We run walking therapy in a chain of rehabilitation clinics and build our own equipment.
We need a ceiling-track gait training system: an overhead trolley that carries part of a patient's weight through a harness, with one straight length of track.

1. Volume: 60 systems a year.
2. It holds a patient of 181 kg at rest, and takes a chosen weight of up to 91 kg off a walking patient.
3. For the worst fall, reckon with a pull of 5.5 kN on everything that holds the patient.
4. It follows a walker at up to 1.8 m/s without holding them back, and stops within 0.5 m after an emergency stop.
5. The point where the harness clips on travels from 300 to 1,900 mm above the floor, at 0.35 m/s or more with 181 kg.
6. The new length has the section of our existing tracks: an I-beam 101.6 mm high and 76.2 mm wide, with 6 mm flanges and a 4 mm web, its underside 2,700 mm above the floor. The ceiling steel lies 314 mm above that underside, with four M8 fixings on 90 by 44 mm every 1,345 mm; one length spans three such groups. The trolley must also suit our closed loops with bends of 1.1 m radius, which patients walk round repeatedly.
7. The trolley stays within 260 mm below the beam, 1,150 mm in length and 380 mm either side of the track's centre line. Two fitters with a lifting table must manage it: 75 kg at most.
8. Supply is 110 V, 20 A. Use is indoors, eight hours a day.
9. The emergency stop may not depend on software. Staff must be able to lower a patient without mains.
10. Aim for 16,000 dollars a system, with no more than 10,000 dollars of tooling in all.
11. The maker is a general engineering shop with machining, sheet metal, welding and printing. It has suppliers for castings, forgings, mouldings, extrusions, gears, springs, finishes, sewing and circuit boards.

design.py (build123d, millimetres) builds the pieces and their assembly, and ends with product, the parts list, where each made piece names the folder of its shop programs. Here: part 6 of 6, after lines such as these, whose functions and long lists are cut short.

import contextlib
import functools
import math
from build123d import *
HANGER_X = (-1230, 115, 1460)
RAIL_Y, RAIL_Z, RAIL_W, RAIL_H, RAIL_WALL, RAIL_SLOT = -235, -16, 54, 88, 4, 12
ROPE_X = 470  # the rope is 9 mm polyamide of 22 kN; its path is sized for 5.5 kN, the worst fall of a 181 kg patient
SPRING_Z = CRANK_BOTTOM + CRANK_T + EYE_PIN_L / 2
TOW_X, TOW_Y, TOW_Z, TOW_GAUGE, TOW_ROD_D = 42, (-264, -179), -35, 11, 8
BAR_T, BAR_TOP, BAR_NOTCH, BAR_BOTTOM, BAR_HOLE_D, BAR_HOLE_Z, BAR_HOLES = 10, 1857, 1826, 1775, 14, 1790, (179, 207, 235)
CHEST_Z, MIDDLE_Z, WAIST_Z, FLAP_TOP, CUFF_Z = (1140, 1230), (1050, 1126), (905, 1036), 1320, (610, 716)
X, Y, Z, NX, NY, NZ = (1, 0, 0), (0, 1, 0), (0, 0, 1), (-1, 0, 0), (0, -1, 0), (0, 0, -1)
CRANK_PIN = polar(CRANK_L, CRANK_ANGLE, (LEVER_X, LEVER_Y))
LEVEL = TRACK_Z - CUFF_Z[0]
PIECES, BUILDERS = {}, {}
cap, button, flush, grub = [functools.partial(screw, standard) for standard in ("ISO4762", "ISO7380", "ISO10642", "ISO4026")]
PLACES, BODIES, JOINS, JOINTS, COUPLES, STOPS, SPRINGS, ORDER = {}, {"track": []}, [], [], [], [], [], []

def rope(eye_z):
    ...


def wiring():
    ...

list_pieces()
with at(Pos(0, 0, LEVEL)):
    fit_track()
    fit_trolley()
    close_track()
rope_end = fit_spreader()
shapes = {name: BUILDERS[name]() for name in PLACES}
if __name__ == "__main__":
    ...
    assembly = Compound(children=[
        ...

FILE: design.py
        *[place * shapes["Spring crank"] for place in PLACES["Spring crank"]],  # Spring crank
        *[place * shapes["Crank pin"] for place in PLACES["Crank pin"]],  # Crank pin
        *[place * shapes["Dowel 12x50"] for place in PLACES["Dowel 12x50"]],  # Dowel 12x50
        *[place * shapes["Lever block"] for place in PLACES["Lever block"]],  # Lever block
        *[place * shapes["Follower lever"] for place in PLACES["Follower lever"]],  # Follower lever
        *[place * shapes["Follower stud"] for place in PLACES["Follower stud"]],  # Follower stud
        *[place * shapes["Follower inner ring"] for place in PLACES["Follower inner ring"]],  # Follower inner ring
        *[place * shapes["Follower roller"] for place in PLACES["Follower roller"]],  # Follower roller
        *[place * shapes["Washer M12"] for place in PLACES["Washer M12"]],  # Washer M12
        *[place * shapes["Locknut M12"] for place in PLACES["Locknut M12"]],  # Locknut M12
        *[place * shapes["Cap screw M8x50"] for place in PLACES["Cap screw M8x50"]],  # Cap screw M8x50
        *[place * shapes["Anchor post"] for place in PLACES["Anchor post"]],  # Anchor post
        *[place * shapes["Cage head"] for place in PLACES["Cage head"]],  # Cage head
        *[place * shapes["Rod bush"] for place in PLACES["Rod bush"]],  # Rod bush
        *[place * shapes["Tie rod"] for place in PLACES["Tie rod"]],  # Tie rod
        *[place * shapes["Cap screw M8x25"] for place in PLACES["Cap screw M8x25"]],  # Cap screw M8x25
        *[place * shapes["Pull eye"] for place in PLACES["Pull eye"]],  # Pull eye
        *[place * shapes["Pull rod"] for place in PLACES["Pull rod"]],  # Pull rod
        *[place * shapes["Spring"] for place in PLACES["Spring"]],  # Spring
        *[place * shapes["Spring seat"] for place in PLACES["Spring seat"]],  # Spring seat
        *[place * shapes["Cage yoke"] for place in PLACES["Cage yoke"]],  # Cage yoke
        *[place * shapes["Anchor bush"] for place in PLACES["Anchor bush"]],  # Anchor bush
        *[place * shapes["Anchor sleeve"] for place in PLACES["Anchor sleeve"]],  # Anchor sleeve
        *[place * shapes["Axle strut"] for place in PLACES["Axle strut"]],  # Axle strut
        *[place * shapes["Strut clip"] for place in PLACES["Strut clip"]],  # Strut clip
        *[place * shapes["Kingpin"] for place in PLACES["Kingpin"]],  # Kingpin
        *[place * shapes["Carrier yoke"] for place in PLACES["Carrier yoke"]],  # Carrier yoke
        *[place * shapes["Kingpin bush"] for place in PLACES["Kingpin bush"]],  # Kingpin bush
        *[place * shapes["Kingpin housing washer"] for place in PLACES["Kingpin housing washer"]],  # Kingpin housing washer
        *[place * shapes["Kingpin shaft washer"] for place in PLACES["Kingpin shaft washer"]],  # Kingpin shaft washer
        *[place * shapes["Dowel 4x20"] for place in PLACES["Dowel 4x20"]],  # Dowel 4x20
        *[place * shapes["Pinch spring"] for place in PLACES["Pinch spring"]],  # Pinch spring
        *[place * shapes["Pinch roller"] for place in PLACES["Pinch roller"]],  # Pinch roller
        *[place * shapes["Pinch axle"] for place in PLACES["Pinch axle"]],  # Pinch axle
        *[place * shapes["Bearing 6800 outer ring"] for place in PLACES["Bearing 6800 outer ring"]],  # Bearing 6800 outer ring
        *[place * shapes["Bearing 6800 inner ring"] for place in PLACES["Bearing 6800 inner ring"]],  # Bearing 6800 inner ring
        *[place * shapes["Drive cheek"] for place in PLACES["Drive cheek"]],  # Drive cheek
        *[place * shapes["Bearing 6805 outer ring"] for place in PLACES["Bearing 6805 outer ring"]],  # Bearing 6805 outer ring
        *[place * shapes["Bearing 6805 inner ring"] for place in PLACES["Bearing 6805 inner ring"]],  # Bearing 6805 inner ring
        *[place * shapes["Belt eccentric"] for place in PLACES["Belt eccentric"]],  # Belt eccentric
        *[place * shapes["Bearing 6900 outer ring"] for place in PLACES["Bearing 6900 outer ring"]],  # Bearing 6900 outer ring
        *[place * shapes["Bearing 6900 inner ring"] for place in PLACES["Bearing 6900 inner ring"]],  # Bearing 6900 inner ring
        *[place * shapes["Set screw M5x6"] for place in PLACES["Set screw M5x6"]],  # Set screw M5x6
        *[place * shapes["Bumper"] for place in PLACES["Bumper"]],  # Bumper
        *[place * shapes["Second shaft"] for place in PLACES["Second shaft"]],  # Second shaft
        *[place * shapes["Key"] for place in PLACES["Key"]],  # Key
        *[place * shapes["Wheel sprocket"] for place in PLACES["Wheel sprocket"]],  # Wheel sprocket
        *[place * shapes["Wheel hub"] for place in PLACES["Wheel hub"]],  # Wheel hub
        *[place * shapes["Tyre"] for place in PLACES["Tyre"]],  # Tyre
        *[place * shapes["Shaft spacer"] for place in PLACES["Shaft spacer"]],  # Shaft spacer
        *[place * shapes["Belt"] for place in PLACES["Belt"]],  # Belt
        *[place * shapes["Wheel cage"] for place in PLACES["Wheel cage"]],  # Wheel cage
        *[place * shapes["Guide roller stud"] for place in PLACES["Guide roller stud"]],  # Guide roller stud
        *[place * shapes["Guide roller"] for place in PLACES["Guide roller"]],  # Guide roller
        *[place * shapes["Button screw M8x25"] for place in PLACES["Button screw M8x25"]],  # Button screw M8x25
        *[place * shapes["Cross shaft"] for place in PLACES["Cross shaft"]],  # Cross shaft
        *[place * shapes["Cross key"] for place in PLACES["Cross key"]],  # Cross key
        *[place * shapes["Cross sprocket"] for place in PLACES["Cross sprocket"]],  # Cross sprocket
        *[place * shapes["Motor cheek"] for place in PLACES["Motor cheek"]],  # Motor cheek
        *[place * shapes["Gearhead adapter"] for place in PLACES["Gearhead adapter"]],  # Gearhead adapter
        *[place * shapes["Travel gearhead"] for place in PLACES["Travel gearhead"]],  # Travel gearhead
        *[place * shapes["Travel gearhead output"] for place in PLACES["Travel gearhead output"]],  # Travel gearhead output
        *[place * shapes["Travel gearhead input"] for place in PLACES["Travel gearhead input"]],  # Travel gearhead input
        *[place * shapes["Countersunk screw M5x20"] for place in PLACES["Countersunk screw M5x20"]],  # Countersunk screw M5x20
        *[place * shapes["Drive shaft"] for place in PLACES["Drive shaft"]],  # Drive shaft
        *[place * shapes["Travel motor"] for place in PLACES["Travel motor"]],  # Travel motor
        *[place * shapes["Travel rotor"] for place in PLACES["Travel rotor"]],  # Travel rotor
        *[place * shapes["Cap screw M4x16"] for place in PLACES["Cap screw M4x16"]],  # Cap screw M4x16
        *[place * shapes["Kingpin nut"] for place in PLACES["Kingpin nut"]],  # Kingpin nut
        *[place * shapes["Free cheek"] for place in PLACES["Free cheek"]],  # Free cheek
        *[place * shapes["Free shaft"] for place in PLACES["Free shaft"]],  # Free shaft
        *[place * shapes["Encoder cheek"] for place in PLACES["Encoder cheek"]],  # Encoder cheek
        *[place * shapes["Mark sensor"] for place in PLACES["Mark sensor"]],  # Mark sensor
        *[place * shapes["Cap screw M3x16"] for place in PLACES["Cap screw M3x16"]],  # Cap screw M3x16
        *[place * shapes["Encoder bell"] for place in PLACES["Encoder bell"]],  # Encoder bell
        *[place * shapes["Shaft encoder"] for place in PLACES["Shaft encoder"]],  # Shaft encoder
        *[place * shapes["Encoder shaft"] for place in PLACES["Encoder shaft"]],  # Encoder shaft
        *[place * shapes["Beam coupling"] for place in PLACES["Beam coupling"]],  # Beam coupling
        *[place * shapes["Cap screw M4x12"] for place in PLACES["Cap screw M4x12"]],  # Cap screw M4x12
        *[place * shapes["Cam spacer"] for place in PLACES["Cam spacer"]],  # Cam spacer
        *[place * shapes["Cam"] for place in PLACES["Cam"]],  # Cam
        *[place * shapes["Cam track"] for place in PLACES["Cam track"]],  # Cam track
        *[place * shapes["Bearing 6004 outer ring"] for place in PLACES["Bearing 6004 outer ring"]],  # Bearing 6004 outer ring
        *[place * shapes["Bearing 6004 inner ring"] for place in PLACES["Bearing 6004 inner ring"]],  # Bearing 6004 inner ring
        *[place * shapes["Cam post"] for place in PLACES["Cam post"]],  # Cam post
        *[place * shapes["Dowel 10x80"] for place in PLACES["Dowel 10x80"]],  # Dowel 10x80
        *[place * shapes["Stop ring"] for place in PLACES["Stop ring"]],  # Stop ring
        *[place * shapes["Thin nut M16"] for place in PLACES["Thin nut M16"]],  # Thin nut M16
        *[place * shapes["Cap screw M10x80"] for place in PLACES["Cap screw M10x80"]],  # Cap screw M10x80
        *[place * shapes["Heat sink"] for place in PLACES["Heat sink"]],  # Heat sink
        *[place * shapes["Tow post"] for place in PLACES["Tow post"]],  # Tow post
        *[place * shapes["Tow rod"] for place in PLACES["Tow rod"]],  # Tow rod
        *[place * shapes["Tow slider"] for place in PLACES["Tow slider"]],  # Tow slider
        *[place * shapes["Collector"] for place in PLACES["Collector"]],  # Collector
        *[place * shapes["Tow clip"] for place in PLACES["Tow clip"]],  # Tow clip
        *[place * shapes["Button screw M4x25"] for place in PLACES["Button screw M4x25"]],  # Button screw M4x25
        *[place * shapes["Winch drive"] for place in PLACES["Winch drive"]],  # Winch drive
        *[place * shapes["Travel drive"] for place in PLACES["Travel drive"]],  # Travel drive
        *[place * shapes["Braking resistor"] for place in PLACES["Braking resistor"]],  # Braking resistor
        *[place * shapes["Contactor"] for place in PLACES["Contactor"]],  # Contactor
        *[place * shapes["Mains filter"] for place in PLACES["Mains filter"]],  # Mains filter
        *[place * shapes["Radio"] for place in PLACES["Radio"]],  # Radio
        *[place * shapes["Earth bar"] for place in PLACES["Earth bar"]],  # Earth bar
        *[place * shapes["Safety relay"] for place in PLACES["Safety relay"]],  # Safety relay
        *[place * shapes["Stop receiver"] for place in PLACES["Stop receiver"]],  # Stop receiver
        *[place * shapes["Backup unit"] for place in PLACES["Backup unit"]],  # Backup unit
        *[place * shapes["Fuse block"] for place in PLACES["Fuse block"]],  # Fuse block
        *[place * shapes["Battery"] for place in PLACES["Battery"]],  # Battery
        *[place * shapes["Battery strap"] for place in PLACES["Battery strap"]],  # Battery strap
        *[place * shapes["Standoff"] for place in PLACES["Standoff"]],  # Standoff
        *[place * shapes["Power board"] for place in PLACES["Power board"]],  # Power board
        *[place * shapes["Button screw M3x6"] for place in PLACES["Button screw M3x6"]],  # Button screw M3x6
        *[place * shapes["Control board"] for place in PLACES["Control board"]],  # Control board
        *[place * shapes["Cable tie"] for place in PLACES["Cable tie"]],  # Cable tie
        *[place * shapes["Cap screw M5x12"] for place in PLACES["Cap screw M5x12"]],  # Cap screw M5x12
        *[place * shapes["Fan plate"] for place in PLACES["Fan plate"]],  # Fan plate
        *[place * shapes["Fan"] for place in PLACES["Fan"]],  # Fan
        *[place * shapes["Fan rotor"] for place in PLACES["Fan rotor"]],  # Fan rotor
        *[place * shapes["Nut M4"] for place in PLACES["Nut M4"]],  # Nut M4
        *[place * shapes["Button screw M4x10"] for place in PLACES["Button screw M4x10"]],  # Button screw M4x10
        *[place * shapes["Cover"] for place in PLACES["Cover"]],  # Cover
        *[place * shapes["Grommet"] for place in PLACES["Grommet"]],  # Grommet
        *[place * shapes["Antenna"] for place in PLACES["Antenna"]],  # Antenna
        *[place * shapes["Thin nut M6"] for place in PLACES["Thin nut M6"]],  # Thin nut M6
        *[place * shapes["Stop button"] for place in PLACES["Stop button"]],  # Stop button
        *[place * shapes["Stop button head"] for place in PLACES["Stop button head"]],  # Stop button head
        *[place * shapes["Stop button nut"] for place in PLACES["Stop button nut"]],  # Stop button nut
        *[place * shapes["Stop button contacts"] for place in PLACES["Stop button contacts"]],  # Stop button contacts
        *[place * shapes["Countersunk screw M4x12"] for place in PLACES["Countersunk screw M4x12"]],  # Countersunk screw M4x12
        *[place * shapes["Cover lip"] for place in PLACES["Cover lip"]],  # Cover lip
        *[place * shapes["Plug"] for place in PLACES["Plug"]],  # Plug
        *[place * shapes["End stop"] for place in PLACES["End stop"]],  # End stop
        *[place * shapes["Buffer base"] for place in PLACES["Buffer base"]],  # Buffer base
        *[place * shapes["Buffer"] for place in PLACES["Buffer"]],  # Buffer
        *[place * shapes["Striker plate"] for place in PLACES["Striker plate"]],  # Striker plate
        *[place * shapes["Rail cap"] for place in PLACES["Rail cap"]],  # Rail cap
        *[place * shapes["Rope eye"] for place in PLACES["Rope eye"]],  # Rope eye
        *[place * shapes["Swivel block"] for place in PLACES["Swivel block"]],  # Swivel block
        *[place * shapes["Swivel housing washer"] for place in PLACES["Swivel housing washer"]],  # Swivel housing washer
        *[place * shapes["Swivel shaft washer"] for place in PLACES["Swivel shaft washer"]],  # Swivel shaft washer
        *[place * shapes["Swivel spindle"] for place in PLACES["Swivel spindle"]],  # Swivel spindle
        *[place * shapes["Swivel collar"] for place in PLACES["Swivel collar"]],  # Swivel collar
        *[place * shapes["Eye bolt"] for place in PLACES["Eye bolt"]],  # Eye bolt
        *[place * shapes["Lock pin"] for place in PLACES["Lock pin"]],  # Lock pin
        *[place * shapes["Spreader bar"] for place in PLACES["Spreader bar"]],  # Spreader bar
        *[place * shapes["Button screw M6x30"] for place in PLACES["Button screw M6x30"]],  # Button screw M6x30
        *[place * shapes["Carabiner"] for place in PLACES["Carabiner"]],  # Carabiner
        *[place * shapes["D-ring"] for place in PLACES["D-ring"]],  # D-ring
        *[place * shapes["Shoulder strap"] for place in PLACES["Shoulder strap"]],  # Shoulder strap
        *[place * shapes["Shoulder buckle"] for place in PLACES["Shoulder buckle"]],  # Shoulder buckle
        *[place * shapes["Release tab"] for place in PLACES["Release tab"]],  # Release tab
        *[place * shapes["Back strap"] for place in PLACES["Back strap"]],  # Back strap
        *[place * shapes["Chest band"] for place in PLACES["Chest band"]],  # Chest band
        *[place * shapes["Band hook tape"] for place in PLACES["Band hook tape"]],  # Band hook tape
        *[place * shapes["Band loop tape"] for place in PLACES["Band loop tape"]],  # Band loop tape
        *[place * shapes["Middle band"] for place in PLACES["Middle band"]],  # Middle band
        *[place * shapes["Waist belt"] for place in PLACES["Waist belt"]],  # Waist belt
        *[place * shapes["Shoulder tab"] for place in PLACES["Shoulder tab"]],  # Shoulder tab
        *[place * shapes["Tie strap"] for place in PLACES["Tie strap"]],  # Tie strap
        *[place * shapes["Band buckle"] for place in PLACES["Band buckle"]],  # Band buckle
        *[place * shapes["Adjuster strap"] for place in PLACES["Adjuster strap"]],  # Adjuster strap
        *[place * shapes["Thigh cuff"] for place in PLACES["Thigh cuff"]],  # Thigh cuff
        *[place * shapes["Cuff hook tape"] for place in PLACES["Cuff hook tape"]],  # Cuff hook tape
        *[place * shapes["Cuff loop tape"] for place in PLACES["Cuff loop tape"]],  # Cuff loop tape
        *[place * shapes["Leg buckle"] for place in PLACES["Leg buckle"]],  # Leg buckle
        *[place * shapes["Leg tab"] for place in PLACES["Leg tab"]],  # Leg tab
        *[place * shapes["Leg strap"] for place in PLACES["Leg strap"]],  # Leg strap
        *[place * shapes["Chest strap"] for place in PLACES["Chest strap"]],  # Chest strap
        *[place * shapes["Waist strap"] for place in PLACES["Waist strap"]],  # Waist strap
    ])

    product = {
        "name": "Ceiling-track gait training trolley",
        "yearly": 60,
        "pieces": {name: PIECES[name] for name in PLACES},
        "bodies": BODIES,
        "joins": JOINS,
        "joints": JOINTS,
        "stops": STOPS,
        "couples": COUPLES,
        "followers": [{"joint": "cam", "between": ["Cam track-1", "Follower roller-1"], "toward": 1}],  # the rope turns the cam, which drives the lever: 8 N at rest, 890 N at 23 degrees, 1,780 N at 31, 2,600 N at the stop; listed from the lever's side
        "loops": [{"between": ["pull rod", "lever"], "at": [*CRANK_PIN, LEVEL + SPRING_Z], "axis": Z}, {"between": ["collector", "tow slider"], "at": [TOW_X, RAIL_Y, LEVEL + TOW_Z], "axis": Z}],
        "springs": SPRINGS,
        "drives": [
            {"joint": "travel", "by": ["Travel motor-1", "Travel rotor-1"], "rated": 338, "peak": 1000, "speed": 1800, "brake": True},  # with the pinch springs the tyres grip 520 N unloaded; they slip before the peak
            {"joint": "winch", "by": ["Winch motor-1", "Winch rotor-1"], "rated": 155, "peak": 410, "speed": 333, "brake": True},  # 0.42 m/s of rope; the reducer limits the peak
        ],
        "tools": [{"on": "Spreader bar-1", "at": [ROPE_X, 0, BAR_HOLE_Z - CUFF_Z[0]], "payload_kg": 181}],
        "carries": [{"on": ["Spreader bar-1"], "newtons": 1780}],
        # 110 V, 20 A: rail, collector (two brushes a pole), inlet, two-pole 20 A breaker and mains switch, filter with residual-current breaker; from there the 24 V supply (4 A fuses),
        # and through the contactor the winch drive (16 A fuses) and the travel drive (10 A fuses). Rated duty takes 17 A; the drives' peaks last under a second, and lie under the trip curves.
        # Earth: inlet to its own stud in the base plate; from the bar on that plate to both drives and the supply.
        # 24 V, 5 A: supply, backup unit, fuse on the power board. The backup unit charges the 19.2 V battery with 1 A, and makes a steady 24 V from it without mains, until it is spent.
        # 5 V, 3 A is made on the power board, and 3.3 V on the control board.
        # Winch motor: winch drive, 30 A peak, orange lead (three phases, earth and the brake's two cores) and grey feedback lead.
        # Travel motor: travel drive, 18 A peak, likewise; the earth core of its orange lead earths the drive carrier across the kingpin.
        # Both drives share the DC link's braking resistor, and have a CAN lead to the control board.
        # Stop loop, two channels, without software: safety relay, stop button, stop receiver (the handheld's own stop, which also opens on a lost link), the drum's final limits, watchdog relay.
        # Safety relay: it drops, all within 15 ms, both drives' safe-torque-off inputs, the contactor and both brakes (0.6 and 0.3 A, each through its drive's brake contact).
        # No motor then pulls against a brake: from full speed the trolley stops in 0.36 m, and the rope in 25 mm.
        # Lowering after any stop, on mains or battery: the safety relay's opening contact feeds the receiver's hold-to-run contact, which lifts the winch's brake, and the drive's dynamic brake lets the patient sink.
        # Without any power: mains switch off, and an 8 mm key in the winch motor's shaft, through the spoked plate's hub, slips the 6 N m brake and lowers 5.7 mm a turn.
        # Drum, position, cam and guide encoders: absolute, 5 V, on the control board's RS-485 bus, black leads. Mark sensor: an input there; the beam's bolts correct the position's drift.
        # The controller ends the hoist's range by the drum encoder. 10 mm beyond either end a working limit bars that direction alone at the winch drive (grey lead), so the winch can always run back.
        # 25 mm beyond, a final limit opens the stop loop; the receiver's hold-to-run contacts bridge it for the way back, while the working limit still bars the other.
        # The cam's angle gives slack rope (under 12 N; the empty spreader weighs 17 N) and overload (over 1,900 N).
        # Fan, lamp and sounder: power board.
        "cables": rope(rope_end) + wiring(),
        "order": ORDER,
        "show": [
            {"move": {"winch": -240, "lever": -9}, "seconds": 1.2},
            {"move": {"guide": -12}, "seconds": 0.4},
            {"move": {"travel": 750, "guide": 0, "winch": -170, "lever": -6}, "seconds": 1.3},
            {"move": {"swivel": 180, "guide": 12}, "seconds": 0.9},
            {"move": {"travel": -700, "guide": 0, "winch": -220, "lever": -10}, "seconds": 1.8},
            {"move": {"winch": 0, "lever": 0}, "seconds": 1.1},
        ],
        "stands": False,
        "mounted": [f"Hanger plate-{2 * k + 2}" for k in range(len(HANGER_X))],
        "spec": {"grams": 83000, "volts": 110, "watts": 2200, "loads": [{"joint": "winch", "newton_metres": 132}]},
    }
